We are a security service company that builds and maintains its own field equipment. We need a small four-wheeled patrol robot for port yards, halls and car parks at night, so that one guard can watch several sites.

1. Quantity: 40 a year.
2. Size: at most 700 mm long, 560 mm wide and 900 mm high. Mass: at most 25 kg without payload, our handling limit.
3. It turns round in a 900 mm aisle.
4. It patrols at 0.9 m/s or more and climbs 15 degree ramps. All four wheels keep their grip with one of them 100 mm higher than the rest. Ground clearance: at least 50 mm.
5. It runs 4 hours on a charge at a mean 80 W, from 24 V, to suit our chargers.
6. It carries 3 kg of site equipment on top.
7. It carries our standard pan and tilt camera: 140 mm base, four M4 on a 100 mm circle, 1.1 kg, Ethernet with PoE. The lens stands at least 600 mm above the ground.
8. It senses obstacles over at least 320 degrees around it.
9. It works outdoors in rain and sun, from -10 to 40 °C, to IP55, in our dark livery.
10. An emergency stop halts it within 0.3 m from full speed, whatever the software does. Releasing the button must not restart it. Without power it stays parked on a 15 degree ramp.
11. A guard can roll a dead robot away by hand. It must not be able to drive off in that state.
12. A guard can lift its front over a kerb. The grip takes 250 N upward.
13. Our technicians change a drive motor with hand tools, without opening the weatherproof body.
14. Cost: parts and labour under €10,000 each, one-off tooling under €50,000 in all.

# The design

**1. What one wheel must push and carry**

I allow 23 kg for the robot and 3 kg of payload: 255 N, or 64 N a wheel.
- A 15 degree ramp asks 255 × sin 15° × 0.1 m / 4 = 1.7 N m of each wheel.
- A tyre that scrubs sideways can't ask for more than its grip: 64 N × 0.8 × 0.1 m = 5.1 N m at an even load. The load shifts in a turn, so I plan for 100 N on one wheel, which is 8 N m.
- With one end lifted, nearly all the weight can rest on one axle: 255 N × 0.19 m = 48 N m on the suspension.

**2. Turning in a 900 mm aisle**

Steered front wheels at 35 degrees of lock, on a 380 mm wheelbase, run a circle of over 1 m. Two driven wheels with castors turn tightly, but castors dig into gravel and carry weight that the ramp needs on driven wheels. So all four wheels are driven and the robot steers by skidding. The price is tyre wear and the 8 N m above.

**3. Four tyres on uneven ground**

A rigid frame lifts a wheel. Springs would let the camera nod. Instead, each side has a beam that rocks on a pin at mid wheelbase, and a cross bar in the nose makes one beam rise as the other falls. The body takes their mean angle.
- One wheel 100 mm up needs half of arcsin(100/380), or 7.6 degrees. Rubber buffers stop the beams at 12.
- The beams are 10 mm 6061 plate, 30 mm wide. A side force of 80 N at the ground acts 225 mm along the leg from its knee, and bends it to 36 MPa; with the wheel's load and the twist it stays under 70, of the 240 at which 6061-T6 yields.
- In a turn on the spot, the two tyres of a side push 51 N in opposite ways, 380 mm apart. That is 19 N m. The side's 128 N, 81 mm outside the bushes, makes it 22 N m, or about 1.2 kN on each of two polymer bushes and 6 MPa on their 16 × 12 mm.
- The 16 mm pin is held at both ends, by the tub's wall and by a side bracket. Two square bars under the floor tie the brackets together.
- The links pull on 38 mm horns, so the cross bar's fork takes 48 N m / 38 mm = 1.3 kN. An 8 mm nose plate leads that to the tub's side walls.

**4. A drive at each wheel**

Motors in the body would need chains out to moving beams. Gearless hub motors of this torque are heavy. I use a sealed 42 mm brushless gearmotor at each wheel, with the wheel's bearings inside the rim and the motor reaching in under the tub: 0.134 N m × 50 × 0.75 = 5 N m rated, 8 N m peak, 600 degrees a second. On a 200 mm tyre that is 1.05 m/s.
- Two 6002 bearings carry the wheel. The tyre's middle lies between them, so its weight has no overhang. 80 N sideways at the ground gives 80 × 100 / 15 = 530 N on each; the bearing stands 2.85 kN.
- The motor's shaft has 0.1 mm of play in the hardened stub axle, so wheel loads stay off the gearbox.
- The hub's key carries the peak at 1,067 N / (2 × 11 mm) = 48 MPa. The motor's smaller key, steel in hardened steel, sees 2,000 N / (1.2 × 11 mm) = 150 MPa.
- Tyres are natural rubber with a foam core, so they can't go flat.

**5. Stopping without software**

Each motor has a spring brake of 0.1 N m, which is 5 N m at the wheel against the ramp's 1.7. The stop button has two contacts, on either side of a self-holding relay that feeds the drives' contactor and the brake coils. Only a reset button pulls the relay in again. A quarter turn on each motor's end lifts its brake by hand and opens a switch in the coil's circuit. No bridge runs unless all four coils draw current.

**6. Rain out, heat out**

A sealed plastic body would have to carry the rocker loads and would grow in the sun. So a welded tub of 2 mm 5052 carries everything, and a thin ASA shell lies over it between foam gaskets. Sleeves of 6 mm on the lid screws set each gasket from 3 to 2 mm. The shell's holes are 2 mm wider than the sleeves, so the plastic can move.

The tub holds about 33 W of heat. Computer and converter give 20 W of it straight to the shaded floor. The 24 V, 15 Ah battery lies in the nose, where it balances the tower.

**7. A clear view under the camera**

The lidar stands on the deck's centre line, with the camera on a plate above it. A central mast can't pass through a lidar, so two 20 mm posts stand behind it, 132 mm from its axis. Each hides 2 × arcsin(10/132) = 8.7 degrees. The posts also carry the camera's and antennas' cables.

The camera's own drives have torque to spare. Its 0.29 kg head, even 20 mm off balance, asks 0.06 N m of the tilt's 0.4. Pan, on the ramp, asks less, of 0.6.

**8. Cables**

- Each motor has one cable, hung in a bow for rocking, with a plug under the floor.
- The tower's leads pass the deck in five glands and lie in loops below it, so the deck can be laid behind the robot still plugged in.

**How the pieces are made**

At 40 robots a year, tooling goes only where shape demands it.
- Tyre, foam core and rim: moulded, 160 of each a year. The rim's channel needs two slides.
- Shell: vacuum formed. Its gasket lands are skimmed to 2 mm, since the roof leaves the tool thicker than that.
- Tub, roof rail, lids, hood, control panel, trays, straps, hub discs: laser cut 5052, bent where needed.
- Beams, brackets, cross bar, nose plate, tower plates: laser cut 6061, then drilled or milled.
- Housings, hubs, axles, pins, sockets, pedestal: turned.
- Handle, motor covers, panel collar, under cover: sintered PA12.
- Gaskets, battery pad, buffers: cut from sheet. Cross members and posts: sawn. The cross bar's fork: milled. Circuit boards: etched FR4, with the components placed on them.
- Bought: gearmotors, bearings, seals, rod ends, battery, computer, lidar, camera, connectors.

**Assembly and service**

1. Fit nuts, sockets, cross members, pins and nose plate to the tub.
2. Join each axle to its motor in plain sight, slide both into the housing, then bolt the drives to the beams.
3. Set the links to length, hang the rockers, and close them with the brackets.
4. Fit hood, electronics tray, panel and roof rail; lower the shell; add handle, battery and hatch.
5. Build the tower on the deck, plug it in, and close the deck. Wheels go on last.

To change a drive, take off the wheel, pull the plug under the floor, and undo the cover and four M5 screws.

**Check against the brief**

1. Quantity: met by the choice of processes.
2. Size: met, 624 × 502 × 804 mm. Mass: to be weighed. My budget was 20 kg; the pieces add up to about 23 of the 25 allowed, before point 8's sensors and a larger battery.
3. Aisle: met for room; the corners sweep under 770 mm. Torque for the turn: to be tested on dry concrete, since the 8 N m that I plan for one wheel is all that its motor gives, and only for a short time. If it stalls, it needs a stronger gearmotor.
4. Speed: met, 1.05 m/s. Ramp: met, 1.7 of 5 N m. Uneven ground: met, 7.6 of 12 degrees. Clearance: met, 59 mm under the beam ends.
5. Running time: met at 80 W, 360 Wh / 80 W = 4.5 h, with a warm, new battery. But 4 h take 89% of it, which lithium-ion cells seldom give at -10 °C or when aged, so a larger pack must be chosen. The mean draw, and the hours left at -10 °C, are to be tested. The buyer must also say whether the chargers suit seven lithium-ion cells, 29.4 V when full.
6. Payload: met for load. A stop at 200 N / 26 kg = 7.7 m/s² can throw a loose load off, so the free deck ahead of the tower has four M6 nuts with closed ends, 160 mm apart across the robot and 24 mm along it. They take 3 kg × 7.7 = 23 N, which even at 115 mm height pulls a pair with only 23 × 115 / 24 = 110 N. Their screws may go 9 mm below the deck's top. That free deck is only 80 mm deep, and tall items would block the lidar. A question for the buyer: does the site equipment fit there, at most 115 mm high?
7. Camera: met, tilt axis at 677 mm, on four M4 at 100 mm, with PoE.
8. View: missed for low obstacles. At its height of about 460 mm the lidar sees 342 degrees, with two blind strips toward the rear, but it can look over a person lying on the ground. So the robot must get obstacle sensors low around its body before release. Still to be worked out are their kind and number, places between the wheels from which they see at least 320 degrees, a reach beyond the stopping distance, and sealed leads into the tub. How well they sense low obstacles is then to be tested.
9. IP55 and temperature: to be tested. Livery: met on shell and deck, and on the hood, side brackets, rims, hub discs and the frame under the camera, which would stand out if they were left light or bare. The rims are moulded dark and the others painted black. The lidar's bare aluminium must still be made dark; the standard camera is white. The dark deck warms the inside on long summer stops; the battery's thermistor guards the pack, but can end a patrol, so the heat inside at 40 °C in full sun must be calculated.
10. Stop: to be tested. 200 N on 26 kg needs 0.07 m, plus the brakes' delay and what the spinning rotors add. Rear wheels that lift no longer brake, and the front two give about 100 N. So on the level it tips only if its centre of mass is higher than 190 × 255 / 100 = 485 mm. That height, with payload, must be worked out, and the brakes weakened if it is more. No restart: met. Parking: met where grip exceeds 0.27.
11. Rolling a dead robot: four releases free the wheels; the push that the four gearboxes then need is to be tested. No driving off in that state: met.
12. Grip: met; at 250 N its stays see 26 MPa, and the 14 mm spigots in its arms 33 MPa, of the same 240.
13. Drive change: met; plug, cover and screws all lie outside the tub.
14. Cost: not costed; each robot and the tooling must be priced against their limits. Bent sheet, turned parts, printed nylon and only four tooled pieces serve it.

The model doesn't yet have the low obstacle sensors that point 8 calls for, the larger battery of point 5 or the dark lidar of point 9.

design.py (build123d, millimetres) builds the pieces and their assembly, and ends with product, the parts list, where each made piece names the folder of its shop programs. Its other words: bodies: what moves as one, the first standing still; joins: how the copies of a body hold; joints: a tree, each at 0 in the pose drawn; holds_by: the pair that keeps a setting, or hand, or load; stops: copies that meet at the end of a range; loops: pins that close a linkage; rolls: how it runs on the floor; cables: drawn only; order: each copy with the way it comes from, and how far; show: about six seconds of the product at work; along: threaded on before the wire is fixed; carries: the load of its use; yearly: how many are made in a year; spec: the ratings, loads, sizes and flows of such a product; drives: what moves each axis; tools: tool points with their payload. Part 1 of 4:

FILE: design.py
"""Four-wheeled security patrol robot: skid steered, on two linked rockers, with a sensor tower at its tail. It drives toward -x."""
import functools
import math

from build123d import *


# ---------------------------------------------------------------- sizes
# Across the robot, a name that ends in _U is a distance from the centre plane.
WHEELBASE, TRACK = 380, 400
TYRE_D, TYRE_W, TYRE_WALL, TYRE_SHOULDER, TYRE_SIDE_ANGLE = 200, 100, 1.8, 22, 24
LUGS, LUG_H = 18, 6
AXLE_Z = TYRE_D / 2
RIM_D, RIM_W, RIM_WALL, RIM_LIP, BEAD_W = 130, 96, 2.5, 3, 6
DISC_D, DISC_T, DISC_PCD = 138, 1.5, 76
RIM_U, DISC_U = (TRACK - RIM_W) / 2, (TRACK + RIM_W) / 2
WEB_U, WEB_T, RIM_PCD, RIM_PILOT = 235, 4, 50, 30

# Wheel drive
BEAM_U, BEAM_T = 122, 10
FLANGE_U = BEAM_U + BEAM_T
MOTOR_U, MOTOR_D, MOTOR_PCD, MOTOR_SPIGOT = 183, 42, 35, 25  # output face of a 42 mm planetary gearbox
GEARBOX_L, MOTOR_L, BRAKE_L, CAN_D = 36, 70, 14, 41  # the brushless motor, its Hall sensors and the brake lie in one sealed can
TAIL_U = MOTOR_U - GEARBOX_L - MOTOR_L - BRAKE_L
LEAD_AT, LEAD_BOSS_D, LEAD_BOSS_L = (11, 0), 12, 8  # on the can's end, beside the brake's hand release
RELEASE_AT, RELEASE_D, RELEASE_PIN_D, RELEASE_PIN_L = (-9, 0), 16, 6, 8
SHAFT_D, SHAFT_L, SHAFT_PLAY = 8, 20, 0.1  # the play keeps wheel loads off the gearbox
SHAFT_KEY_W, SHAFT_KEY_L, SHAFT_KEY_DEPTH, SHAFT_KEY_AT = 3, 14, 1.8, 11  # DIN 6885; its middle from the output face
PLATE_T, PLATE_PCD = 6, 47
BEARING_BORE, BEARING_D, BEARING_W, SPACER_W, BEARING_PLAY = 15, 32, 9, 6, 0.2  # 6002
BEARING_U = MOTOR_U + PLATE_T
BEARING_SPAN = 2 * BEARING_W + SPACER_W
SEAL_U, SEAL_D, SEAL_W, SEAL_STOP_D = BEARING_U + BEARING_SPAN + 2, 30, 7, 27  # DIN 3760
HOUSING_D, HOUSING_BORE, HOUSING_NOSE, HOUSING_PILOT_L, HOUSING_SHOULDER = 58, 54, 38, 9, 6
HOUSING_FLANGE_D, HOUSING_FLANGE_T, HOUSING_PCD = 80, 7, 69
HOUSING_END_U = SEAL_U + SEAL_W
AXLE_COLLAR_D, AXLE_CLIP_END, AXLE_END_D, AXLE_SOCKET_L = 20, 3, 15, 18  # the seal runs on the collar, and the bearings and the hub seat on its two faces
AXLE_SEAT_D, AXLE_HUB_SEAT_D = BEARING_BORE + 0.01, AXLE_END_D - 0.02  # k6 and f7
CLIP_GROOVE_D, CLIP_GROOVE_W = 14.3, 1.1  # DIN 471, 15 x 1
HUB_U, HUB_D, HUB_L, HUB_FLANGE_T = HOUSING_END_U + 1, 62, 19, 8
KEY_W, KEY_L, KEY_DEPTH = 5, 16, 3  # DIN 6885; the peak torque alone would put 48 MPa on the hub's keyway
CAP_D, CAP_T, CAP_GAP = 22, 5, 0.5  # the cap clamps the hub to the collar with 6 kN, which is 60 MPa there
KEY_U = HUB_U + HUB_L / 2
COVER_T, COVER_EAR_T, COVER_SPIGOT_L, COVER_ANGLE = 7, 4, 9, 25
RING_AT, RING_GROOVE_D, CAN_GROOVE_D, RING_GROOVE_W, RING_GROOVE_DEPTH = 5, 51, 44, 2.8, 1.5  # for O-rings 50 x 2 and 40 x 2

# Rockers: the pivot
PIVOT_Z, ROCK = 205, 12
DROP = PIVOT_Z - AXLE_Z
BEAM_W, BEAM_KNEE, BEAM_BOSS_R, BEAM_RING_R, HORN_H, HORN_R = 30, (66, -2), 27, 41, 38, 10
PIN_D, PIN_COLLAR_D, PIN_COLLAR_T, PIN_STUD_L, PIN_SOCKET_L = 16, 26, 3, 17, 2
BUSH_D, BUSH_L, BUSH_FLANGE_D, BUSH_FLANGE_T, END_PLAY = 18, 12, 24, 1, 0.4
ROCKER_HUB_D, ROCKER_FLANGE_D, ROCKER_FLANGE_T, ROCKER_PCD = 28, 52, 6, 40
BRACKET_U, BRACKET_T, BRACKET_HALF, BRACKET_ARCH = 135, 6, 88, 22
EYE_X, EYE_Z, EYE_R = 62, 137, 26
MEMBER_X, MEMBER_W, MEMBER_SCREW_Y = 33, 15, 80
STOP_D, STOP_HEAD_D, STOP_HEAD_T, BUFFER_W = 16, 24, 3, 15
ROD_END_L, BALL_D, BALL_W, WASHER_T = 30, 12.7, 9, 1.6  # ISO 12240-4, M6
LINK_U, LINK_Z, BAR_X = BEAM_U - WASHER_T - BALL_W / 2, PIVOT_Z + HORN_H, -214
ROD_D, ROD_STUD_L, ROD_ENGAGED, ROD_RELIEF = 8, 18, 10, (4.5, 2)
ROD_L = -BAR_X - 2 * (ROD_END_L - ROD_ENGAGED)
BAR_T, BAR_MID_R, BAR_END_R, BAR_PIN_D, BAR_BUSH_D, BAR_PLAY = 12, 13, 8, 10, 12, 0.3
BAR_HALF, BAR_Z = LINK_U - BALL_W / 2 - WASHER_T, LINK_Z - BAR_T / 2
SHOULDER_L = 40  # ISO 7379, 10 x 40
BLOCK_W, BLOCK_H, BLOCK_R, BLOCK_WEB, BLOCK_SCREW_Z = 26, SHOULDER_L - 0.4, 3, 6, 13.5  # the nut seats on the shoulder, and leaves the fork open
NOSE_T, NOSE_PLATE_HALF, NOSE_Z, NOSE_BLANK_Z, NOSE_SCREW_Y, NOSE_SCREW_PITCH = 8, 98, 240, (196, 293), 90, 36

# Tub, inside the shell
SHEET, BEND_R = 2, 2
BEND = SHEET + BEND_R
TUB_FRONT, TUB_BACK, TUB_HALF, TUB_Z, TUB_TOP, TUB_FLANGE = -185, 240, 100, 175, 310, 22
FLOOR_Z, NOSE_X = TUB_Z + SHEET, TUB_FRONT - NOSE_T
LID_SCREW_Y = 111
MOTOR_SOCKET_X, MOTOR_SOCKET_Y, MOTOR_SOCKET_OUT, MOTOR_SOCKET_IN, VENT_AT = 60, 80, 8, 11, (150, -78)
RAIL_FLANGE, RAIL_TAB_X, RAIL_TAB_H, RAIL_SCREW_Z = 16, (-56, -34), 33, (284, 296)  # the roof rail, between the two lids
TAIL_WINDOW_W, TAIL_WINDOW_Z, COLLAR_WALL = 118, (203, 284.5), (7, 3)
ROCKER_HUB_U = TUB_HALF + PIN_COLLAR_T + END_PLAY / 2 + BUSH_FLANGE_T
ROCKER_HUB_L = BRACKET_U - END_PLAY / 2 - BUSH_FLANGE_T - ROCKER_HUB_U

# Body shell
SHELL_Z, SHELL_WALL, SHELL_DRAFT = 177, 2, 3
GASKET_T, GASKET_SET = 3, 2  # free and squeezed
SHELL_TOP = TUB_TOP + GASKET_SET + SHELL_WALL
SHELL_FRONT, SHELL_BACK, SHELL_HALF, NOSE_HALF, TAPER_X = -246, 255, 153, 133, -130
SHELL_CORNER_R, TAIL_CORNER_R, SHELL_EDGE_R = 22, 18, 7
CREASE_X, CREASE_R, SLOPE = -60, 42, 8
SKIRT_HALF, FRONT_ARCH, REAR_ARCH, ARCH_R = 92, (-116, 201), (136, 236), 30  # each arch: where it levels out, and its height
NOSE_CHIN = (-202, 217)  # where the nose's lower edge starts to rise, and its height in front
DECK_OPENING, HATCH_OPENING, OPENING_HALF, OPENING_R = (-28, 230), (-179, -80), 98, 10.5
SLEEVE_D, SLEEVE_L = 8, SHELL_WALL + 2 * GASKET_SET  # spacers that set the squeeze of both gaskets
DECK_FRONT, DECK_BACK, DECK_HALF, DECK_T, DECK_R = -48, 250, 144, 3, 12
DECK_Z = SHELL_TOP + GASKET_SET
DECK_SCREW_X = [-34 + 64 * k for k in range(5)]
HATCH_ALONG, HATCH_HALF, HATCH_SCREW_X = (-146, -3), 122, (-110, -24)  # along the slope, from the crease
HATCH_SEAL_ALONG = (-138, -4)
CROSS_SCREW_Y, DECK_CROSS_X, HATCH_CROSS_X = 37, -40, (-131, -11)  # screws in the lids' cross edges, which squeeze the gaskets there
BEACON_AT, WHIP_AT, GNSS_AT = (-68, -78), (-78, -30), (-50, 70)
HANDLE_FRONT, HANDLE_Y, HANDLE_Z, HANDLE_W, HANDLE_GRIP, HANDLE_R = -328, 74, 260, 24, 32, 20
STAY_X, STAY_D, STAY_FOOT_D, STAY_FOOT_T = -238, 18, 28, 4
SPIGOT_D, SPIGOT_L, SPIGOT_COLLAR_L, HANDLE_WASHER_D, HANDLE_PLAY = 14, 42, 6, 18, 0.2

# Hood and control panel at the tail
HOOD_HALF, HOOD_TOP, HOOD_BACK, HOOD_R, HOOD_CHIN = 92, 290, 291, 10, (186, 205)
SCALLOP_HALF, HOOD_TAB_W, HOOD_TAB_Z = 48, 22, (200, 268)
HOOD_SCREW_Y, HOOD_SCREW_Z = 77, (212, 254)
PANEL_X, PANEL_Z, PANEL_FLANGE, PANEL_GAP = 271, 196, 22, 0.3
PANEL_SCREW_X, PANEL_SCREW_Z = 257, (218, 260)
STOP_AT, AMBER_AT, RESET_AT = (0, 269), (-38, 272), (38, 272)
MAIN_SWITCH_AT, CHARGE_AT, NETWORK_AT, POWER_LAMP_AT = (-42, 228), (42, 228), (0, 234), (8, 212)
TAIL_LAMP_AT, TAIL_LAMP_D, TAIL_LAMP_BACK, TAIL_LAMP_PITCH = (18, 299), 8, 20, 0.75
LAMP_SLEEVE_D, LAMP_SLEEVE_L, LAMP_NOTCH_W = 12, 10, 14  # the tub carries the lamp, and the shell lifts off over it

# Tower
FOOT_PLATE_X, FOOT_PLATE_HALF, FOOT_PLATE_T = (32, 240), 105, 4
FOOT_PLATE_Z = DECK_Z + DECK_T
TOWER_Z = FOOT_PLATE_Z + FOOT_PLATE_T
FOOT_SCREWS = [(x, s * y) for x, y in ((48, 82), (178, 40)) for s in (-1, 1)]
LOAD_SCREWS = [(x, s * 80) for x in (-4, 20) for s in (-1, 1)]  # fixing points for the site equipment, between the loops of cable under the deck
POST_X, POST_Y, POST_D, POST_WALL = 203, 81, 20, 2
SOCKET_D, SOCKET_FLANGE_D, SOCKET_FLANGE_T, SOCKET_PCD, SOCKET_SEAT = 29, 46, 9, 37, 8
FOOT_SOCKET_L, HEAD_SOCKET_L, SET_SCREW_FROM_END = 55, 42, 10
MAST_X = 99
PEDESTAL_H, PEDESTAL_D, PEDESTAL_FOOT_D, PEDESTAL_RIM_H, PEDESTAL_CONE_H = 85, 78, 116, 8, 28
PEDESTAL_BORE, PEDESTAL_TOP_T, PEDESTAL_PCD, PEDESTAL_ROOM_D, PEDESTAL_FLOOR_HOLE = 73, 5, 102, 92, 86
LIDAR_D, LIDAR_BASE_H, LIDAR_WINDOW_H, LIDAR_CAP_H, LIDAR_PCD = 80, 27, 53, 13, 54
LIDAR_Z = TOWER_Z + PEDESTAL_H
FRAME_Z, FRAME_T, FRAME_W, UPPER_T = 534, 8, 10, 4
UPPER_Z = FRAME_Z + FRAME_T
CAMERA_Z = UPPER_Z + UPPER_T
UPPER_NOSE_R, UPPER_CORNER, UPPER_CORNER_R = 75, (208, 91), 40
UNDER_T, CUP_D, CUP_H = 2.5, 90, 26
CAMERA_D, CAMERA_BASE_D, CAMERA_BASE_H, CAMERA_H, CAMERA_PCD = 118, 140, 24, 179, 100
TILT_H, TILT_R, TILT_W = 131, 47, 58
ROD_ANTENNA_H, STUB_ANTENNA_H = 258, 50
BALL_CAMERA_AT, BALL_CAMERA_D, SIREN_AT, SIREN_D = (212, 0), 64, (145, 74), 56
PUCK_SCREW_SPAN, CABLE_HOLE_D = 40, 16
GLAND_AF, GLAND_L, GLAND_THREAD_L, DRAIN_W = 24, 24, 6.5, 4  # M20, under the deck
CAMERA_RING_D, CAMERA_SOCKET_R, CAMERA_PLUG_ANGLE, CAMERA_PLUG_HOLE = 117, 18, -60, 80  # the middle of an O-ring 115 x 2; the camera's M12 socket
PLUG_THREAD_L, PLUG_AXIS, PLUG_REACH, PLUG_PITCH = 8, 22, 26, {12: 1, 16: 0.75}  # angled plugs, M12 for the camera and M16 for the motors, IEC 61076-2

# Inside the tub
BATTERY_X, BATTERY_SIZE = -130, (92, 150, 94)
BATTERY_SOCKET_AT, BATTERY_SOCKET_SIZE = (12, -46), (8.3, 15.8)  # XT60
STANDOFF_L = 8
PAD_T, PAD_SET = 6, 4  # free and squeezed
BATTERY_Z = FLOOR_Z + SHEET + PAD_SET
STRAP_X, STRAP_W, STRAP_SCREW_Y, STRAP_HALF = 30, 20, 87, 95
MOUNT_D, MOUNT_H, MOUNT_THREAD_L, MOUNT_STUD_L = 15, 15, 5, 10
MOUNT_AT, PILLAR_D, PILLAR_H, PILLAR_THREAD_L = [(x, s * y) for x, y in ((-12, 43), (213, 70)) for s in (-1, 1)], 10, 30, 12
TRAY_X, TRAY_HALF, TRAY_LIP, TRAY_Z = (-80, 220), 84, 10, FLOOR_Z + PILLAR_H + MOUNT_H
TRAY_TOP = TRAY_Z + SHEET
BOARD_T, BOARD_Z, BOARD_INSET, BOARD_R = 1.6, TRAY_Z + STANDOFF_L, 4, 2
DRIVER_SIZE, DRIVER_AT, DRIVER_HOLE_PITCH, DRIVER_NOTCH = (80, 70), (-43, 43), 62, (10, 9)  # the notch leaves the tray's screw open from above
CONTROL_SIZE, CONTROL_AT = (96, 68), (43, 43)
DRIVER_PLUGS = {"supply": (-36, 20.5), "signals": (16.5, 29), "motor 1": (-16.5, -29), "motor 2": (16.5, -29)}
CONTROL_PLUGS = {"supply": (33, -28.2), "contactor": (21, -28), "beacon": (10, -29), "siren": (-1, -29), "stop": (43, -12), "panel": (43, 8), "tail lamp": (43, 21.5), "CAN": (10, 29),
                 "left driver": (-41, -12), "right driver": (-41, 12)}
# Bought units: where each stands, its size, and its screws from its middle. Computer and converter lie on the tub's floor, which is their heat sink; the others on the tray
COMPUTER_AT, COMPUTER_SIZE, COMPUTER_SCREWS = (168, 0), (112, 112, 40), [(x, y) for x in (-40, 40) for y in (-40, 40)]
CONVERTER_AT, CONVERTER_SIZE, CONVERTER_SCREWS = (-2, 0), (52, 74, 24), [(0, -28), (0, 28)]
CONTACTOR_AT, CONTACTOR_SIZE, CONTACTOR_SCREWS = (30, -13), (44, 36, 30), [(-14, 0), (14, 0)]
FUSES_AT, FUSES_SIZE, FUSES_SCREWS = (46, -58), (100, 48, 24), [(-40, 0), (40, 0)]
ETHERNET_AT, ETHERNET_SIZE, ETHERNET_SCREWS = (153, -64), (108, 38, 24), [(-40, 0), (40, 0)]
ROUTER_AT, ROUTER_SIZE, ROUTER_SCREWS = (155, 42), (74, 84, 25), [(0, -26), (0, 26)]
TRAY_WINDOWS = [*[((DRIVER_AT[0] - 3, s * DRIVER_AT[1]), (44, 48)) for s in (-1, 1)], (CONTROL_AT, (70, 46)), (ROUTER_AT, (56, 34)), (FUSES_AT, (60, 26)), (ETHERNET_AT, (60, 18)),
                ((ETHERNET_AT[0], -22), (90, 26))]  # place and size; they save weight and let the air rise
# Their sockets: the way that each looks, its place on that face, and the plug that is in it
ABOVE, BELOW, AHEAD, BEHIND, RIGHT = (0, 0, 1), (0, 0, -1), (-1, 0, 0), (1, 0, 0), (0, 1, 0)
PLUGS = {"RJ45": (12, 11, 25), "terminal": (12, 9, 20), "SMA": (8, 8, 13), "Powerpole pair": (8, 16, 16), "covered tab": (6, 12, 16)}  # across, and how far it stands out
PORT_PITCH, FUSE_PITCH, FUSE_Y, OUTLET_Y = 15, 16, -10, 12
COMPUTER_PORTS = {name: (AHEAD, ((k + 0.5) * -PORT_PITCH, 0), plug) for k, (name, plug) in enumerate((("12 V", "terminal"), ("network", "RJ45"), ("CAN", "terminal")))}
CONVERTER_PORTS = {name: (BEHIND, ((k - 1.5) * PORT_PITCH, 0), "terminal") for k, name in enumerate(("24 V", "switch", "computer", "router"))}
CONTACTOR_PORTS = {"in": (ABOVE, (12, -7), "covered tab"), "out": (ABOVE, (-12, -7), "covered tab"), "coil": (ABOVE, (0, 10), "covered tab")}  # the last plug has the mirror contact's wires too
FUSES_PORTS = {name: (ABOVE, ((k - 2.5) * FUSE_PITCH, OUTLET_Y), "Powerpole pair") for k, name in enumerate(("battery", "drives", "converter", "control", "main switch", "charger"))}
ETHERNET_PORTS = {name: (RIGHT, ((3 - k) * PORT_PITCH, 0), "RJ45" if k else "terminal") for k, name in enumerate(("12 V", "computer", "lidar", "camera", "ball camera", "router", "service"))}
ROUTER_PORTS = {"network": (BEHIND, (-PORT_PITCH, 0), "RJ45"), "12 V": (BEHIND, (18, 0), "terminal"),
                **{name: (AHEAD, ((1.5 - k) * PORT_PITCH, 0), "SMA") for k, name in enumerate(("whip", "stub", "rod", "satellite"))}}

# Fasteners and fits
PITCH = {3: 0.5, 4: 0.7, 5: 0.8, 6: 1, 8: 1.25, 10: 1.5, 12: 1.5, 16: 1.5, 20: 1.5, 22: 1.5}
CLEAR = {3: 3.4, 4: 4.5, 5: 5.5, 6: 6.6, 8: 9, 10: 10.2, 12: 12.3, 16: 16.3, 20: 20.3, 22: 22.3}
CLINCH_HOLE, STANDOFF_HOLE = {4: 5.4, 6: 8.7}, 4.2
BLIND_SHANK, BLIND_NUT = 1.4, {4: (7.9, 5.2, 9.8, 7.1), 6: (11, 7.8, 12.7, 7.8)}  # clinch nuts with a closed end: flange, barrel, height, depth of thread
PANEL_NUT = {12: (15, 4), 16: (19, 4), 20: (24, 3), 22: (26, 5)}  # across flats, height
SEAL_WASHER = {4: (4.5, 7, 1), 5: (5.7, 10, 1), 8: (8.7, 14, 1), 10: (10.7, 16, 1.5)}  # bonded seals: bore, outside, thickness
SUNK = 0.2  # countersunk heads below the face
SLIP, PRESS, LEAD_IN = 0.04, 0.06, 0.5
DOWEL_HOLE = 2.98  # a press fit for a 3 m6 dowel

UP = (Align.CENTER, Align.CENTER, Align.MIN)
DOWN = (Align.CENTER, Align.CENTER, Align.MAX)
FLIP = Rot(180, 0, 0)
SIGNS = (-1, 1)


# ---------------------------------------------------------------- sketches and features that several pieces share
def polar(radius, angle):
    return radius * math.cos(math.radians(angle)), radius * math.sin(math.radians(angle))


def circle_of(pcd, count, start=0):
    return [polar(pcd / 2, start + 360 * k / count) for k in range(count)]


def shifted(points, by):
    return [(x + by[0], y + by[1]) for x, y in points]


def outline(points):
    """A polygon; a third number at a corner is its radius."""
    with BuildSketch() as sketch:
        with BuildLine():
            Polyline(*[p[:2] for p in points], close=True)
        make_face()
        for x, y, radius in [p for p in points if len(p) == 3]:
            fillet(sketch.vertices().sort_by_distance((x, y, 0))[0], radius)
    return sketch.sketch


def half_section(points):
    """The (radius, z) section of a round piece."""
    return Plane.XZ * outline(points)


def panel(x_range, half, radius):
    with BuildSketch() as sketch:
        with Locations((sum(x_range) / 2, 0)):
            RectangleRounded(x_range[1] - x_range[0], 2 * half, radius)
    return sketch.sketch


def strip(a, b, width):
    """A strip with round ends, from centre a to centre b."""
    run = Vector(b) - Vector(a)
    with BuildSketch() as sketch:
        with Locations(Vector(a) + run / 2):
            SlotCenterToCenter(run.length, width, rotation=math.degrees(math.atan2(run.Y, run.X)))
    return sketch.sketch


def bent(points, radius=BEND_R):
    """The section of a sheet that is bent at each point; the metal lies left of the line."""
    ways = [(Vector(b) - Vector(a)).normalized() for a, b in zip(points, points[1:])]
    lefts = [Vector(-w.Y, w.X) * SHEET for w in ways]
    right, left = [points[0]], [tuple(Vector(points[0]) + lefts[0])[:2]]
    for k, p in enumerate(points[1:-1]):
        turns_left = ways[k].cross(ways[k + 1]).Z > 0
        right.append((*p, radius + SHEET * turns_left))
        left.append((*tuple(Vector(p) + (lefts[k] + lefts[k + 1]) / (1 + ways[k].dot(ways[k + 1])))[:2], radius + SHEET * (not turns_left)))
    return outline([*right, points[-1], tuple(Vector(points[-1]) + lefts[-1])[:2], *left[::-1]])


def tangent_corners(circles, margin=0):
    """Corners, with radii, of the outline that wraps circles (x, y, radius) given anticlockwise."""
    sides = []
    for (x0, y0, r0), (x1, y1, r1) in zip(circles, circles[1:] + circles[:1]):
        angle = math.atan2(y1 - y0, x1 - x0) - math.acos((r0 - r1) / math.hypot(x1 - x0, y1 - y0))
        sides.append((math.cos(angle), math.sin(angle)))
    corners = []
    for (x, y, r), (a, b), (c, d) in zip(circles, sides[-1:] + sides, sides):
        reach = (r + margin) / (1 + a * c + b * d)
        corners.append((x + (a + c) * reach, y + (b + d) * reach, r + margin))
    return corners


def holes(points, d, depth=None, on=Plane.XY):
    """Holes into the face "on", or right through."""
    with Locations(*[on.location * Pos(*p) for p in points]):
        if depth:
            Cylinder(d / 2, depth, align=DOWN, mode=Mode.SUBTRACT)
        else:
            Cylinder(d / 2, 2 * WHEELBASE, mode=Mode.SUBTRACT)


def tap_drill(size):
    return round(size - PITCH[size] + 0.001, 1)


def drill_depth(size, thread_depth):
    return thread_depth + 2.5 * PITCH[size]


def tapped(points, size, depth, on):
    """Blind tapped holes, with the drilled room under the thread."""
    holes(points, size, depth, on)
    holes(points, tap_drill(size), drill_depth(size, depth), on)


def sink_d(size):
    return 2.24 * size + 2 * SUNK  # ISO 10642


def countersunk(points, size, on):
    with Locations(*[on.location * Pos(*p) for p in points]):
        CounterSinkHole(CLEAR[size] / 2, sink_d(size) / 2, counter_sink_angle=90)


def top(z):
    return Plane.XY.offset(z)


def underside(z=0):
    """A face that looks down, with x as it is and y turned round."""
    return Plane((0, 0, z), x_dir=(1, 0, 0), z_dir=(0, 0, -1))


def from_below(points):
    return [(x, -y) for x, y in points]


def slope(z):
    """The nose's slope through height z at the crease."""
    return Plane((CREASE_X, 0, z), x_dir=(polar(1, SLOPE)[0], 0, polar(1, SLOPE)[1]), z_dir=(-polar(1, SLOPE)[1], 0, polar(1, SLOPE)[0]))


def fall(x):
    return (CREASE_X - x) * math.tan(math.radians(SLOPE))


def buffer_radius():
    """The buffer that the beam's leg just meets when it has dropped by ROCK."""
    eye = Vector(EYE_X, EYE_Z - PIVOT_Z).rotate(Axis.Z, ROCK) - Vector(BEAM_KNEE)
    leg = (Vector(WHEELBASE / 2, -DROP) - Vector(BEAM_KNEE)).normalized()
    return round(abs(leg.cross(eye).Z) - BEAM_W / 2, 1)


# ---------------------------------------------------------------- hole patterns that two or more pieces share
RIM_SCREWS, DISC_SCREWS = circle_of(RIM_PCD, 4, 45), circle_of(DISC_PCD, 3, 90)
MOTOR_SCREWS, PLATE_SCREWS, PLATE_DOWEL = circle_of(MOTOR_PCD, 4, 45), circle_of(PLATE_PCD, 4), circle_of(PLATE_PCD, 1, 22.5)
HOUSING_SCREWS, COVER_SCREWS = circle_of(HOUSING_PCD, 4, 45), circle_of(HOUSING_PCD, 2, 90)
ROCKER_SCREWS = circle_of(ROCKER_PCD, 4, 45)
BEAM_ENDS = {e: Pos(e * WHEELBASE / 2, -DROP) * Rot(0, 0, 90 + e * (90 - COVER_ANGLE)) for e in SIGNS}
EYES = [(e * EYE_X, EYE_Z - PIVOT_Z) for e in SIGNS]
MEMBER_Z = TUB_Z - MEMBER_W / 2
BRACKET_SCREWS = [(e * MEMBER_X, MEMBER_Z - PIVOT_Z) for e in SIGNS]
MEMBER_SCREWS = [(e * MEMBER_X, s * MEMBER_SCREW_Y) for e in SIGNS for s in SIGNS]
MOTOR_SOCKETS = [(e * MOTOR_SOCKET_X, s * MOTOR_SOCKET_Y) for s in SIGNS for e in SIGNS]
STRAP_SCREWS = [(e * STRAP_X, s * STRAP_SCREW_Y) for e in SIGNS for s in SIGNS]
BLOCK_SCREWS = [(0, LINK_Z + s * BLOCK_SCREW_Z) for s in SIGNS]
NOSE_SCREWS = [(s * NOSE_SCREW_Y, NOSE_Z + k * NOSE_SCREW_PITCH) for s in SIGNS for k in (-1, 0, 1)]
HANDLE_SCREWS = [(s * HANDLE_Y, HANDLE_Z) for s in SIGNS]
HOOD_SCREWS = [(s * HOOD_SCREW_Y, z) for s in SIGNS for z in HOOD_SCREW_Z]
DECK_SCREWS = [(x, s * LID_SCREW_Y) for x in DECK_SCREW_X for s in SIGNS]
HATCH_SCREWS = [(x, s * LID_SCREW_Y) for x in HATCH_SCREW_X for s in SIGNS]
DECK_RAIL_SCREWS, HATCH_NOSE_SCREWS, HATCH_RAIL_SCREWS = ([(x, s * CROSS_SCREW_Y) for s in SIGNS] for x in (DECK_CROSS_X, *HATCH_CROSS_X))
HATCH_CROSS_SCREWS = HATCH_NOSE_SCREWS + HATCH_RAIL_SCREWS
DECK_HOLES, HATCH_SCREW_HOLES = DECK_SCREWS + DECK_RAIL_SCREWS, HATCH_SCREWS + HATCH_CROSS_SCREWS
RAIL_SCREWS = [(sum(RAIL_TAB_X) / 2, z) for z in RAIL_SCREW_Z]
TUB_SLOPE = slope(TUB_TOP)
SHELL_SLOPE, HATCH_SEAT = TUB_SLOPE.offset(SHELL_TOP - TUB_TOP), TUB_SLOPE.offset(SLEEVE_L)
POSTS = [(POST_X, s * POST_Y) for s in SIGNS]
SOCKET_SCREWS = circle_of(SOCKET_PCD, 3)
POST_SCREWS = [p for post in POSTS for p in shifted(SOCKET_SCREWS, post)]
MAST = (MAST_X, 0)
PEDESTAL_SCREWS = circle_of(PEDESTAL_PCD, 4, 45)
LIDAR_SCREWS, LIDAR_DOWELS = circle_of(LIDAR_PCD, 4, 45), circle_of(LIDAR_PCD, 2)
PUCK_SCREWS = circle_of(PUCK_SCREW_SPAN, 2, 90)
FOOT_SUNK_SCREWS = POST_SCREWS + shifted(PEDESTAL_SCREWS, MAST) + shifted(PUCK_SCREWS, BALL_CAMERA_AT) + shifted(circle_of(PUCK_SCREW_SPAN, 2), SIREN_AT)
TOWER_GLANDS = [Pos(*p) * Rot(0, 0, drain) for p, drain in ((MAST, 180), (BALL_CAMERA_AT, 0), (POSTS[0], -90), (POSTS[1], 90), (SIREN_AT, 90))]  # x points along each one's drain
CAMERA_SOCKET = polar(-CAMERA_SOCKET_R, CAMERA_PLUG_ANGLE)
CAMERA_SCREWS = shifted(circle_of(CAMERA_PCD, 4, 45), MAST)
UPPER_CIRCLES = [(*MAST, UPPER_NOSE_R), (UPPER_CORNER[0], -UPPER_CORNER[1], UPPER_CORNER_R), (*UPPER_CORNER, UPPER_CORNER_R)]
FRAME_TOP_SCREWS = [shifted([polar(UPPER_NOSE_R - FRAME_W / 2, 180 + s * 45)], MAST)[0] for s in SIGNS]
UNDER_SCREWS = [(MAST_X - UPPER_NOSE_R + FRAME_W / 2, 0), (UPPER_CORNER[0] + UPPER_CORNER_R - FRAME_W / 2, 0)]
UNDER_SCREWS += [shifted([polar(UPPER_CORNER_R - FRAME_W / 2, s * 105)], (UPPER_CORNER[0], s * UPPER_CORNER[1]))[0] for s in SIGNS]
DRIVERS = [Pos(DRIVER_AT[0], s * DRIVER_AT[1], BOARD_Z) * Rot(0, 0, -90) for s in SIGNS]
DRIVER_HOLES = [(a * DRIVER_HOLE_PITCH / 2, b * DRIVER_HOLE_PITCH / 2) for a in SIGNS for b in SIGNS]
CONTROL_HOLES = [(a * (CONTROL_SIZE[0] / 2 - BOARD_INSET), b * (CONTROL_SIZE[1] / 2 - BOARD_INSET)) for a in SIGNS for b in SIGNS]
BOARD_SCREWS = [p for s in SIGNS for p in shifted(DRIVER_HOLES, (DRIVER_AT[0], s * DRIVER_AT[1]))] + shifted(CONTROL_HOLES, CONTROL_AT)
TRAY_UNIT_SCREWS = shifted(CONTACTOR_SCREWS, CONTACTOR_AT) + shifted(FUSES_SCREWS, FUSES_AT) + shifted(ETHERNET_SCREWS, ETHERNET_AT) + shifted(ROUTER_SCREWS, ROUTER_AT)
FLOOR_SCREWS = MOUNT_AT + shifted(COMPUTER_SCREWS, COMPUTER_AT) + shifted(CONVERTER_SCREWS, CONVERTER_AT)
PANEL_HOLES = [(STOP_AT, 22), (MAIN_SWITCH_AT, 22), (CHARGE_AT, 22), (AMBER_AT, 16), (RESET_AT, 16), (NETWORK_AT, 16), (POWER_LAMP_AT, 12)]
HATCH_HOLES = [(BEACON_AT, 22), (GNSS_AT, 16), (WHIP_AT, 12)]


# ---------------------------------------------------------------- wheels: each piece lies along z, with +z outward
def tyre_section(inset=0):
    """The carcass from bead to bead: its outside, or with an inset its inside."""
    seat, lip, crown, bead = RIM_D / 2, DISC_D / 2 + 0.5, TYRE_D / 2 - LUG_H - inset, RIM_W / 2 - RIM_LIP
    lean = math.radians(TYRE_SIDE_ANGLE)
    side = lambda r: TYRE_W / 2 - (r - lip) * math.tan(lean) - inset / math.cos(lean)
    half = [(seat, bead - BEAD_W), (lip + inset, bead - BEAD_W), (lip + inset, side(lip + inset), 0.8)] if inset else [(seat, bead), (lip, bead), (lip, side(lip), 2)]
    half.append((crown, side(crown), TYRE_SHOULDER - inset))
    return half_section([(r, -z, *corner) for r, z, *corner in half] + half[::-1])


@functools.cache
def make_foam_core():
    with BuildPart() as core:
        revolve(tyre_section(TYRE_WALL), Axis.Z)
    return core.part


@functools.cache
def make_tyre():
    crown = TYRE_D / 2
    envelope = [(DISC_D / 2 + 6, TYRE_W / 2 - 3.5), (crown, TYRE_W / 2 - 6, TYRE_SHOULDER + 3)]
    with BuildPart() as lug:
        with BuildSketch(Plane.YZ):
            with BuildLine():
                ThreePointArc((22, -3), (3, 22), (-9, 52))
                Line((-9, 52), (-21, 52))
                ThreePointArc((-21, 52), (-8, 21), (11, -3))
                Line((11, -3), (22, -3))
            make_face()
        extrude(amount=crown + 1)
        revolve(half_section([(r, -z, *corner) for r, z, *corner in envelope] + envelope[::-1]), Axis.Z, mode=Mode.INTERSECT)
    with BuildPart() as tyre:
        revolve(tyre_section(), Axis.Z)
        with PolarLocations(0, LUGS):
            add(lug.part)
        with PolarLocations(0, LUGS, start_angle=180 / LUGS):
            add(mirror(lug.part, Plane.XY, mode=Mode.PRIVATE))
        revolve(tyre_section(TYRE_WALL), Axis.Z, mode=Mode.SUBTRACT)
    return tyre.part


@functools.cache
def make_rim():
    seat, lip, bore = RIM_D / 2, DISC_D / 2, RIM_D / 2 - RIM_WALL
    web, root, pilot, tip = WEB_U - RIM_U, bore - 0.9, RIM_PILOT / 2 + 0.1, RIM_LIP - 0.2  # the bore narrows to its root and the lips to their tips, for draft
    with BuildPart() as rim:
        revolve(half_section([(bore, 0), (lip, 0, 1), (lip, tip), (seat, RIM_LIP), (seat, RIM_W - RIM_LIP), (lip - 1.5, RIM_W - tip), (lip - 1.5, RIM_W), (bore - 0.6, RIM_W),
                              (root, web + WEB_T, 1.5), (pilot, web + WEB_T), (pilot + 0.05, web + LEAD_IN), (pilot + LEAD_IN, web), (root, web, 1.5)]), Axis.Z)
        with Locations(*[(*p, web + WEB_T) for p in DISC_SCREWS]):  # bosses for the hub disc
            Cone(4.5, 4.3, RIM_W - web - WEB_T, align=UP)
        holes(DISC_SCREWS, 4, RIM_W - web - WEB_T, top(RIM_W))
        holes(RIM_SCREWS, CLEAR[5])
    return rim.part


@functools.cache
def make_hub_disc():
    with BuildPart() as disc:
        Cylinder(DISC_D / 2, DISC_T, align=UP)
        holes(DISC_SCREWS, CLEAR[3])
    return disc.part


# ---------------------------------------------------------------- wheel drives
HUB_BREAK = 0.3  # small, since this face bears on the axle's collar


def hub_profile():
    r, pilot, bore, flange, c = HUB_D / 2, RIM_PILOT / 2, AXLE_END_D / 2, WEB_U - HUB_U, LEAD_IN
    back = flange - HUB_FLANGE_T
    return [(bore + c, HUB_L), (pilot - c, HUB_L), (pilot, HUB_L - c), (pilot, flange), (r - c, flange), (r, flange - c), (r, back), (pilot, back), (pilot, c), (pilot - c, 0),
            (bore + HUB_BREAK, 0), (bore, HUB_BREAK), (bore, HUB_L - c)]


KEYWAY_TO = AXLE_END_D / 2 + KEY_W - KEY_DEPTH + 0.3


@functools.cache
def make_drive_hub():
    with BuildPart() as hub:
        revolve(half_section(hub_profile()), Axis.Z)
        Box(KEYWAY_TO, KEY_W, HUB_L, align=(Align.MIN, Align.CENTER, Align.MIN), mode=Mode.SUBTRACT)
        holes(RIM_SCREWS, 5)
    return hub.part


@functools.cache
def make_axle_cap():
    with BuildPart() as cap:
        Cylinder(CAP_D / 2, CAP_T, align=UP)
        chamfer(cap.edges().filter_by(GeomType.CIRCLE).sort_by(Axis.Z)[-1], LEAD_IN)
        countersunk([(0, 0)], 6, top(CAP_T))
    return cap.part


AXLE_U = BEARING_U - AXLE_CLIP_END
AXLE_L = HUB_U + HUB_L - CAP_GAP - AXLE_U  # ends inside the hub, so that the cap clamps the hub
AXLE_GROOVE, AXLE_COLLAR = AXLE_CLIP_END - CLIP_GROOVE_W, (AXLE_CLIP_END + BEARING_SPAN, HUB_U - AXLE_U)
AXLE_THREAD_L, AXLE_BORE, AXLE_PILOT_D, AXLE_PILOT_L = 13, SHAFT_D + SHAFT_PLAY, 7.8, 34
SHAFT_KEYWAY_TO, SHAFT_KEYWAY_L, KEYWAY_RELIEF_D = SHAFT_D / 2 + SHAFT_KEY_W - SHAFT_KEY_DEPTH + 0.2, 15, 4


def axle_profile():
    collar, seat, end, (inner, outer), c = AXLE_COLLAR_D / 2, AXLE_SEAT_D / 2, AXLE_HUB_SEAT_D / 2, AXLE_COLLAR, LEAD_IN
    return [(end - c, AXLE_L), (end, AXLE_L - c), (end, outer), (collar - 0.4, outer), (collar, outer - 1), (collar, inner), (seat, inner), (seat, c), (seat - c, 0)]


@functools.cache
def make_stub_axle():
    with BuildPart() as axle:
        revolve(half_section([(0, AXLE_L), *axle_profile(), (AXLE_BORE / 2 + LEAD_IN, 0), (AXLE_BORE / 2, LEAD_IN), (AXLE_BORE / 2, AXLE_SOCKET_L), (0, AXLE_SOCKET_L)]), Axis.Z)
        holes([(0, 0)], AXLE_PILOT_D, AXLE_PILOT_L, underside())
        with BuildSketch(top(AXLE_GROOVE)):
            Circle(BEARING_BORE)
            Circle(CLIP_GROOVE_D / 2, mode=Mode.SUBTRACT)
        extrude(amount=CLIP_GROOVE_W, mode=Mode.SUBTRACT)
        with BuildSketch(Plane.YZ.offset(AXLE_END_D / 2 - KEY_DEPTH)):
            with Locations((0, KEY_U - AXLE_U)):
                SlotOverall(KEY_L, KEY_W, rotation=90)
        extrude(amount=KEY_W, mode=Mode.SUBTRACT)
        Box(SHAFT_KEYWAY_TO, SHAFT_KEY_W, SHAFT_KEYWAY_L, align=(Align.MIN, Align.CENTER, Align.MIN), mode=Mode.SUBTRACT)  # for the key of the gearbox's 8 mm shaft, DIN 6885
        holes([(0, SHAFT_KEYWAY_L)], KEYWAY_RELIEF_D, BEARING_BORE / 2 + 1, Plane.YZ.offset(BEARING_BORE / 2 + 1))  # the slotting tool runs out here, and its chips fall clear
        tapped([(0, 0)], 6, AXLE_THREAD_L, top(AXLE_L))
    return axle.part


def housing_profiles():
    """Outside and inside, each from the nose to the pilot; z = 0 is the face that seats on the beam."""
    c, end, floor = LEAD_IN, HOUSING_END_U - FLANGE_U, BEARING_U - FLANGE_U
    nose, tube, flange, bore, seat, seal = (d / 2 for d in (HOUSING_NOSE, HOUSING_D, HOUSING_FLANGE_D, HOUSING_BORE, BEARING_D, SEAL_D))
    pilot, shoulder, stop = tube - SLIP / 2, floor + HOUSING_SHOULDER, floor + BEARING_SPAN + BEARING_PLAY
    outside = [(nose - c, end), (nose, end - c), (nose, shoulder), (tube - c, shoulder), (tube, shoulder - c), (tube, HOUSING_FLANGE_T), (flange - c, HOUSING_FLANGE_T),
               (flange, HOUSING_FLANGE_T - c), (flange, 0), (pilot, 0), (pilot, c - HOUSING_PILOT_L), (pilot - c, -HOUSING_PILOT_L)]
    inside = [(seal + c, end), (seal, end - c), (seal, end - SEAL_W), (SEAL_STOP_D / 2, end - SEAL_W), (SEAL_STOP_D / 2, stop), (seat, stop), (seat, floor + c), (seat + c, floor), (bore, floor),
              (bore, 1.5 - HOUSING_PILOT_L), (bore + 0.6, -HOUSING_PILOT_L)]
    return outside, inside


@functools.cache
def make_drive_housing():
    outside, inside = housing_profiles()
    with BuildPart() as housing:
        revolve(half_section(outside + inside[::-1]), Axis.Z)
        holes(HOUSING_SCREWS, 5)
        holes(PLATE_SCREWS, CLEAR[4])
        holes(PLATE_DOWEL, DOWEL_HOLE)
    return housing.part


def plate_profile():
    r, bore, c = (HOUSING_BORE - SLIP) / 2, (MOTOR_SPIGOT + SLIP) / 2, LEAD_IN
    return [(bore, PLATE_T), (r - c, PLATE_T), (r, PLATE_T - c), (r, 0), (bore, 0)]


@functools.cache
def make_motor_plate():
    with BuildPart() as plate:
        revolve(half_section(plate_profile()), Axis.Z)
        countersunk(MOTOR_SCREWS, 4, top(PLATE_T))
        holes(PLATE_SCREWS, 4)
        holes(PLATE_DOWEL, CLEAR[3])  # the dowel clocks it, and the bore centres it
    return plate.part


SPACER_D, SPACER_BORE = 19, BEARING_BORE + 0.1


@functools.cache
def make_bearing_spacer():
    """Lies between the inner rings, so that pressing the bearings on sends no force through their balls."""
    with BuildPart() as spacer:
        Cylinder(SPACER_D / 2, SPACER_W, align=UP)
        Hole(SPACER_BORE / 2)
    return spacer.part


@functools.cache
def make_motor_cover():
    """A collar that closes the housing round the motor's can, with an O-ring on each. z = 0 is the face that seats on the beam."""
    r, bore, spigot, groove, can_groove, c = HOUSING_D / 2 + 0.5, CAN_D / 2 + 0.2, HOUSING_BORE / 2 - 0.2, RING_GROOVE_D / 2, CAN_GROOVE_D / 2, LEAD_IN
    (a, b), (d, e) = ([middle + s * RING_GROOVE_W / 2 for s in SIGNS] for middle in (RING_AT, -COVER_T / 2))
    with BuildPart() as cover:
        with BuildSketch(underside()):
            SlotCenterToCenter(HOUSING_PCD, 12, rotation=90)
            Circle(spigot, mode=Mode.SUBTRACT)
        extrude(amount=COVER_EAR_T)
        revolve(half_section([(bore, -COVER_T), (r, -COVER_T, 1.5), (r, 0), (spigot, 0), (spigot, a), (groove, a), (groove, b), (spigot, b), (spigot, COVER_SPIGOT_L - c), (spigot - c, COVER_SPIGOT_L),
                              (bore + 2 * c, COVER_SPIGOT_L), (bore, COVER_SPIGOT_L - 2 * c), (bore, e), (can_groove, e), (can_groove, d), (bore, d)]), Axis.Z)
        holes(COVER_SCREWS, CLEAR[4])
    return cover.part


# ---------------------------------------------------------------- rockers: drawn about the pivot, with y up and +z outward
@functools.cache
def make_side_beam():
    with BuildPart() as beam:
        with BuildSketch():
            with Locations(Rot(0, 0, -90)):
                Circle(BEAM_BOSS_R)
            for e in SIGNS:
                knee, axle = (e * BEAM_KNEE[0], BEAM_KNEE[1]), (e * WHEELBASE / 2, -DROP)
                add(strip((0, 0), knee, BEAM_W))
                add(strip(knee, axle, BEAM_W))
                with Locations(Pos(axle) * Rot(0, 0, -90)):
                    Circle(BEAM_RING_R)
            add(strip((0, 0), (0, HORN_H), 2 * HORN_R))
        extrude(amount=BEAM_T)
        fillet([e for e in beam.edges().filter_by(Axis.Z) if e.is_interior], 8)
        holes([(0, 0)], ROCKER_HUB_D)
        holes(ROCKER_SCREWS, 5)
        holes([(0, HORN_H)], 6)
        for end in BEAM_ENDS.values():
            holes([(0, 0)], HOUSING_D, on=Plane(end))
            holes(HOUSING_SCREWS, CLEAR[5], on=Plane(end))
            holes(COVER_SCREWS, 4, on=Plane(end))
    return beam.part


def rocker_hub_profiles():
    r, flange, bore, c, seat = (ROCKER_HUB_D - SLIP) / 2, ROCKER_FLANGE_D / 2, BUSH_D / 2, LEAD_IN, BEAM_U - ROCKER_HUB_U
    outside = [(r - c, ROCKER_HUB_L), (r, ROCKER_HUB_L - c), (r, seat), (flange - c, seat), (flange, seat - c), (flange, seat - ROCKER_FLANGE_T), (r, seat - ROCKER_FLANGE_T), (r, c), (r - c, 0)]
    return outside, [(bore + c, ROCKER_HUB_L), (bore, ROCKER_HUB_L - c), (bore, c), (bore + c, 0)]


@functools.cache
def make_rocker_hub():
    outside, inside = rocker_hub_profiles()
    with BuildPart() as hub:
        revolve(half_section(outside + inside[::-1]), Axis.Z)
        holes(ROCKER_SCREWS, CLEAR[5])
    return hub.part


PIN_L, PIN_THREAD_L, PIN_RELIEF, PIN_FLATS = BRACKET_U + PIN_SOCKET_L - TUB_HALF, 14, (7.7, 1.5, 4), 22


def pin_profile():
    r, collar, c = (PIN_D - SLIP) / 2, PIN_COLLAR_D / 2, LEAD_IN
    return [(r - c, PIN_L), (r, PIN_L - c), (r, PIN_COLLAR_T), (collar, PIN_COLLAR_T), (collar, 0), (5, 0), (5, 1.2 - PIN_STUD_L), (3.8, -PIN_STUD_L)]


@functools.cache
def make_pivot_pin():
    """z = 0 is the face that seats on the tub; an M10 stud goes through it."""
    relief_d, near, far = PIN_RELIEF
    with BuildPart() as pin:
        revolve(half_section([(0, PIN_L), *pin_profile(), (0, -PIN_STUD_L)]), Axis.Z)
        revolve(half_section([(relief_d / 2, -far), (PIN_D, -far), (PIN_D, -near), (relief_d / 2, -near)]), Axis.Z, mode=Mode.SUBTRACT)
        Box(PIN_FLATS, 2 * PIN_COLLAR_D, 2 * PIN_L, mode=Mode.INTERSECT)
        tapped([(0, 0)], 6, PIN_THREAD_L, top(PIN_L))
    return pin.part


@functools.cache
def make_side_bracket():
    eye = EYE_Z - PIVOT_Z
    half = [(BRACKET_ARCH - 8, -BRACKET_ARCH, 6), (MEMBER_X - 13, -48, 10), (EYE_X - EYE_R, -54, 6), (EYE_X - EYE_R, eye), (BRACKET_HALF, eye), (BRACKET_HALF, -18, 10), (14, 16, 14)]
    with BuildPart() as bracket:
        with BuildSketch():
            add(outline(half + [(-x, *rest) for x, *rest in half[::-1]]))
            with Locations(*EYES):
                Circle(EYE_R)
        extrude(amount=BRACKET_T)
        holes(EYES, CLEAR[8])
        holes(BRACKET_SCREWS, CLEAR[6])
        countersunk([(0, 0)], 6, top(BRACKET_T))
        holes([(0, 0)], PIN_D + SLIP, PIN_SOCKET_L, underside())  # takes the pivot pin's end
    return bracket.part


def stop_pin_profile():
    r, head, length = STOP_D / 2, STOP_HEAD_D / 2, BUFFER_W + STOP_HEAD_T
    return [(r - LEAD_IN, length), (r, length - LEAD_IN), (r, STOP_HEAD_T), (head, STOP_HEAD_T), (head, 0)]


@functools.cache
def make_stop_pin():
    with BuildPart() as pin:
        revolve(half_section([(0, BUFFER_W + STOP_HEAD_T), *stop_pin_profile(), (0, 0)]), Axis.Z)
        Hole(4)
    return pin.part


@functools.cache
def make_buffer():
    with BuildPart() as buffer:
        Cylinder(buffer_radius(), BUFFER_W, align=UP)
        Hole(STOP_D / 2)
    return buffer.part


MEMBER_END_THREAD, MEMBER_TOP_THREAD = 13, 10
MEMBER_ENDS = [Plane((0, s * BRACKET_U, 0), z_dir=(0, s, 0)) for s in SIGNS]


@functools.cache
def make_cross_member():
    with BuildPart() as member:
        Box(MEMBER_W, 2 * BRACKET_U, MEMBER_W)
        for end in MEMBER_ENDS:
            tapped([(0, 0)], 6, MEMBER_END_THREAD, end)
        tapped([(0, s * MEMBER_SCREW_Y) for s in SIGNS], 5, MEMBER_TOP_THREAD, top(MEMBER_W / 2))
    return member.part


BAR_THREAD_L, BAR_ENDS = 12, [Plane((0, s * BAR_HALF, BAR_T / 2), z_dir=(0, s, 0)) for s in SIGNS]


@functools.cache
def make_cross_bar():
    with BuildPart() as bar:
        with BuildSketch():
            add(outline([(BAR_END_R, -BAR_HALF, 1), (BAR_MID_R, 0, 200), (BAR_END_R, BAR_HALF, 1), (-BAR_END_R, BAR_HALF, 1), (-BAR_MID_R, 0, 200), (-BAR_END_R, -BAR_HALF, 1)]))
        extrude(amount=BAR_T)
        holes([(0, 0)], BAR_BUSH_D)
        for end in BAR_ENDS:
            tapped([(0, 0)], 6, BAR_THREAD_L, end)
    return bar.part


def rod_profile():
    """One end, from its tip inward."""
    return [(2.2, 0), (3, 0.8), (3, ROD_STUD_L), (ROD_D / 2, ROD_STUD_L)]


@functools.cache
def make_link_rod():
    relief_d, relief_w = ROD_RELIEF
    with BuildPart() as rod:
        revolve(half_section([(0, 0), *rod_profile(), *[(r, ROD_L - z) for r, z in rod_profile()[::-1]], (0, ROD_L)]), Axis.Z)
        with BuildSketch(top(ROD_STUD_L - relief_w), top(ROD_L - ROD_STUD_L)):
            Circle(ROD_D)
            Circle(relief_d / 2, mode=Mode.SUBTRACT)
        extrude(amount=relief_w, mode=Mode.SUBTRACT)
    return rod.part

BLOCK_BACK, BLOCK_SLOT, BLOCK_THREAD_L = NOSE_X - BAR_X, BAR_T + 2 * BUSH_FLANGE_T + BAR_PLAY, 10


@functools.cache
def make_bar_block():
    """A fork, drawn about the middle of the cross bar's pivot."""
    with BuildPart() as block:
        with BuildSketch(Plane.YZ.offset(-BAR_MID_R)):
            RectangleRounded(BLOCK_W, BLOCK_H, BLOCK_R)
        extrude(amount=BAR_MID_R + BLOCK_BACK)
        with Locations((BLOCK_BACK - BLOCK_WEB, 0, 0)):
            Box(2 * BLOCK_BACK, BLOCK_W, BLOCK_SLOT, align=(Align.MAX, Align.CENTER, Align.CENTER), mode=Mode.SUBTRACT)
        holes([(0, 0)], BAR_PIN_D)
        tapped(shifted(BLOCK_SCREWS, (0, -LINK_Z)), 6, BLOCK_THREAD_L, Plane.YZ.offset(BLOCK_BACK))
    return block.part


NOSE_FACE, NOSE_THREAD_L = Plane.YZ.offset(NOSE_X), 9
NOSE_EDGE = Plane(NOSE_FACE.location.inverse() * TUB_SLOPE.location)


def nose_blank():
    with BuildPart() as blank:
        with BuildSketch():
            with Locations((0, sum(NOSE_BLANK_Z) / 2)):
                RectangleRounded(2 * NOSE_PLATE_HALF, NOSE_BLANK_Z[1] - NOSE_BLANK_Z[0], 6)
        extrude(amount=NOSE_T)
    return blank.part


@functools.cache
def make_nose_plate():
    """Leads the forces of the cross bar and the handle to the tub's side walls; its top edge carries the hatch's front. Drawn with y up, as seen from behind."""
    blank = nose_blank()
    with BuildPart() as plate:
        add(blank)
        split(bisect_by=NOSE_EDGE, keep=Keep.BOTTOM)
        holes(NOSE_SCREWS, 5)
        countersunk(BLOCK_SCREWS + HANDLE_SCREWS, 6, top(NOSE_T))
        tapped(HATCH_NOSE_SCREWS, 4, NOSE_THREAD_L, NOSE_EDGE)
    return plate.part


# ---------------------------------------------------------------- body: the tub, roof rail, shell, hood and control panel are drawn where they stand in the robot
def tail_window(wall=(0, 0)):
    with BuildSketch() as sketch:
        with Locations((0, sum(TAIL_WINDOW_Z) / 2)):
            RectangleRounded(TAIL_WINDOW_W + 2 * wall[0], TAIL_WINDOW_Z[1] - TAIL_WINDOW_Z[0] + 2 * wall[1], 6 + wall[1])
    return sketch.sketch


@functools.cache
def make_tub():
    """One blank; the four upright seams and the two slits at the crease are TIG welded."""
    # the welds are drawn as the gaps that they fill
    low, inner, out = TUB_Z + BEND + 1, TUB_HALF - SHEET, TUB_HALF + TUB_FLANGE
    wall_top, gap, relief, ear = TUB_TOP - BEND, 0.2, 0.5, 1.8
    knee = CREASE_X + BEND * math.tan(math.radians(SLOPE / 2))
    front_top = wall_top - (knee - TUB_FRONT) * math.tan(math.radians(SLOPE))
    with BuildPart() as tub:
        extrude(Plane.YZ.offset(TUB_FRONT + BEND) * bent([(-TUB_HALF, low), (-TUB_HALF, TUB_Z), (TUB_HALF, TUB_Z), (TUB_HALF, low)]), TUB_BACK - TUB_FRONT - 2 * BEND, dir=(1, 0, 0))
        extrude(Plane.XZ * bent([(TUB_FRONT, low), (TUB_FRONT, TUB_Z), (TUB_BACK, TUB_Z), (TUB_BACK, low)]), TUB_HALF - BEND, both=True)
        for x, high in ((TUB_FRONT, TUB_TOP - fall(TUB_FRONT)), (TUB_BACK - SHEET, TUB_TOP)):
            half = [(inner - gap, low), (inner - gap, high - gap - ear), (inner - gap + ear, high - gap)]  # the ears close the corner over the side walls' bends
            extrude(Plane.YZ.offset(x) * outline(half + [(-y, z) for y, z in half[::-1]]), SHEET, dir=(1, 0, 0))
        side = outline([(TUB_FRONT, low), (TUB_BACK, low), (TUB_BACK, wall_top), (knee, wall_top), (TUB_FRONT, front_top)])
        for s in SIGNS:
            extrude(Plane.XZ.offset(-s * inner) * side, SHEET, dir=(0, s, 0))
            lip = [(s * out, 0), (s * inner, 0), (s * inner, -BEND - 1)][::s]
            extrude(Plane((CREASE_X + relief, 0, TUB_TOP), (0, 1, 0), (1, 0, 0)) * bent(lip), TUB_BACK - CREASE_X - relief, dir=(1, 0, 0))
            extrude(Plane(TUB_SLOPE.from_local_coords((-relief, 0)), (0, 1, 0), TUB_SLOPE.x_dir) * bent(lip), CREASE_X - TUB_FRONT - relief, dir=-TUB_SLOPE.x_dir)
        floor, front, back = top(FLOOR_Z), Plane.YZ.offset(TUB_FRONT + SHEET), Plane.YZ.offset(TUB_BACK)
        holes(MEMBER_SCREWS, CLEAR[5], SHEET, floor)
        holes(MOTOR_SOCKETS, CLEAR[20], SHEET, floor)
        holes([VENT_AT], CLEAR[12], SHEET, floor)
        holes(FLOOR_SCREWS, CLEAR[4], SHEET, floor)
        holes(shifted(STRAP_SCREWS, (BATTERY_X, 0)), CLINCH_HOLE[4], SHEET, floor)
        holes([(0, PIVOT_Z)], CLEAR[10], on=Plane.XZ)
        holes(RAIL_SCREWS, CLEAR[4], on=Plane.XZ)
        holes(NOSE_SCREWS, CLEAR[5], SHEET, front)
        holes(HOOD_SCREWS, CLINCH_HOLE[4], SHEET, back)
        holes([TAIL_LAMP_AT], TAIL_LAMP_D + 0.3, SHEET, back)
        extrude(back * tail_window(), SHEET, dir=(-1, 0, 0), mode=Mode.SUBTRACT)
        holes(DECK_SCREWS, CLINCH_HOLE[4], SHEET, top(TUB_TOP))
        holes(HATCH_SCREWS, CLINCH_HOLE[4], SHEET, TUB_SLOPE)
    return tub.part


@functools.cache
def make_roof_rail():
    """Lies flush with the tub's rim under the shell's strip between the two openings, and takes the screws of both lids there."""
    (front, back), inner = (HATCH_OPENING[1], DECK_OPENING[0]), TUB_HALF - SHEET
    low = TUB_TOP - RAIL_TAB_H
    with BuildPart() as rail:
        extrude(Plane.XZ * bent([(back, TUB_TOP - RAIL_FLANGE), (back, TUB_TOP), (CREASE_X, TUB_TOP), (front, TUB_TOP - fall(front))]), inner - BEND - 1, both=True)
        extrude(Plane.YZ.offset(RAIL_TAB_X[0]) * bent([(inner, low), (inner, TUB_TOP), (-inner, TUB_TOP), (-inner, low)]), RAIL_TAB_X[1] - RAIL_TAB_X[0], dir=(1, 0, 0))
        holes(RAIL_SCREWS, CLINCH_HOLE[4], on=Plane.XZ)
        holes(DECK_RAIL_SCREWS, CLINCH_HOLE[4], SHEET, top(TUB_TOP))
        holes(HATCH_RAIL_SCREWS, CLINCH_HOLE[4], SHEET, TUB_SLOPE)
    return rail.part


@functools.cache
def shell_form(inset=0, below=0):
    """The body's outside as a solid; with the wall as inset, the tool that it is formed over."""
    half = [(SHELL_FRONT, -NOSE_HALF, SHELL_CORNER_R), (TAPER_X, -SHELL_HALF, 200), (SHELL_BACK, -SHELL_HALF, TAIL_CORNER_R)]
    plan = outline(half + [(x, -y, r) for x, y, r in half[::-1]])
    grow = below * math.tan(math.radians(SHELL_DRAFT)) - inset
    with BuildPart() as form:
        with BuildSketch(top(SHELL_Z - below)):
            add(plan)
            if grow:
                offset(amount=grow)
        extrude(amount=SHELL_TOP - inset - SHELL_Z + below, taper=SHELL_DRAFT)
        split(bisect_by=SHELL_SLOPE.offset(-inset), keep=Keep.BOTTOM)
        fillet(form.edges().filter_by(Axis.Y).group_by(Axis.Z)[-1].sort_by(Axis.X)[0], CREASE_R - inset)
        roof = [f for f in form.faces() if f.normal_at().Z > 0.9]
        fillet([e for f in roof for e in f.edges() if sum(e in g.edges() for g in roof) == 1], SHELL_EDGE_R - inset)
    return form.part
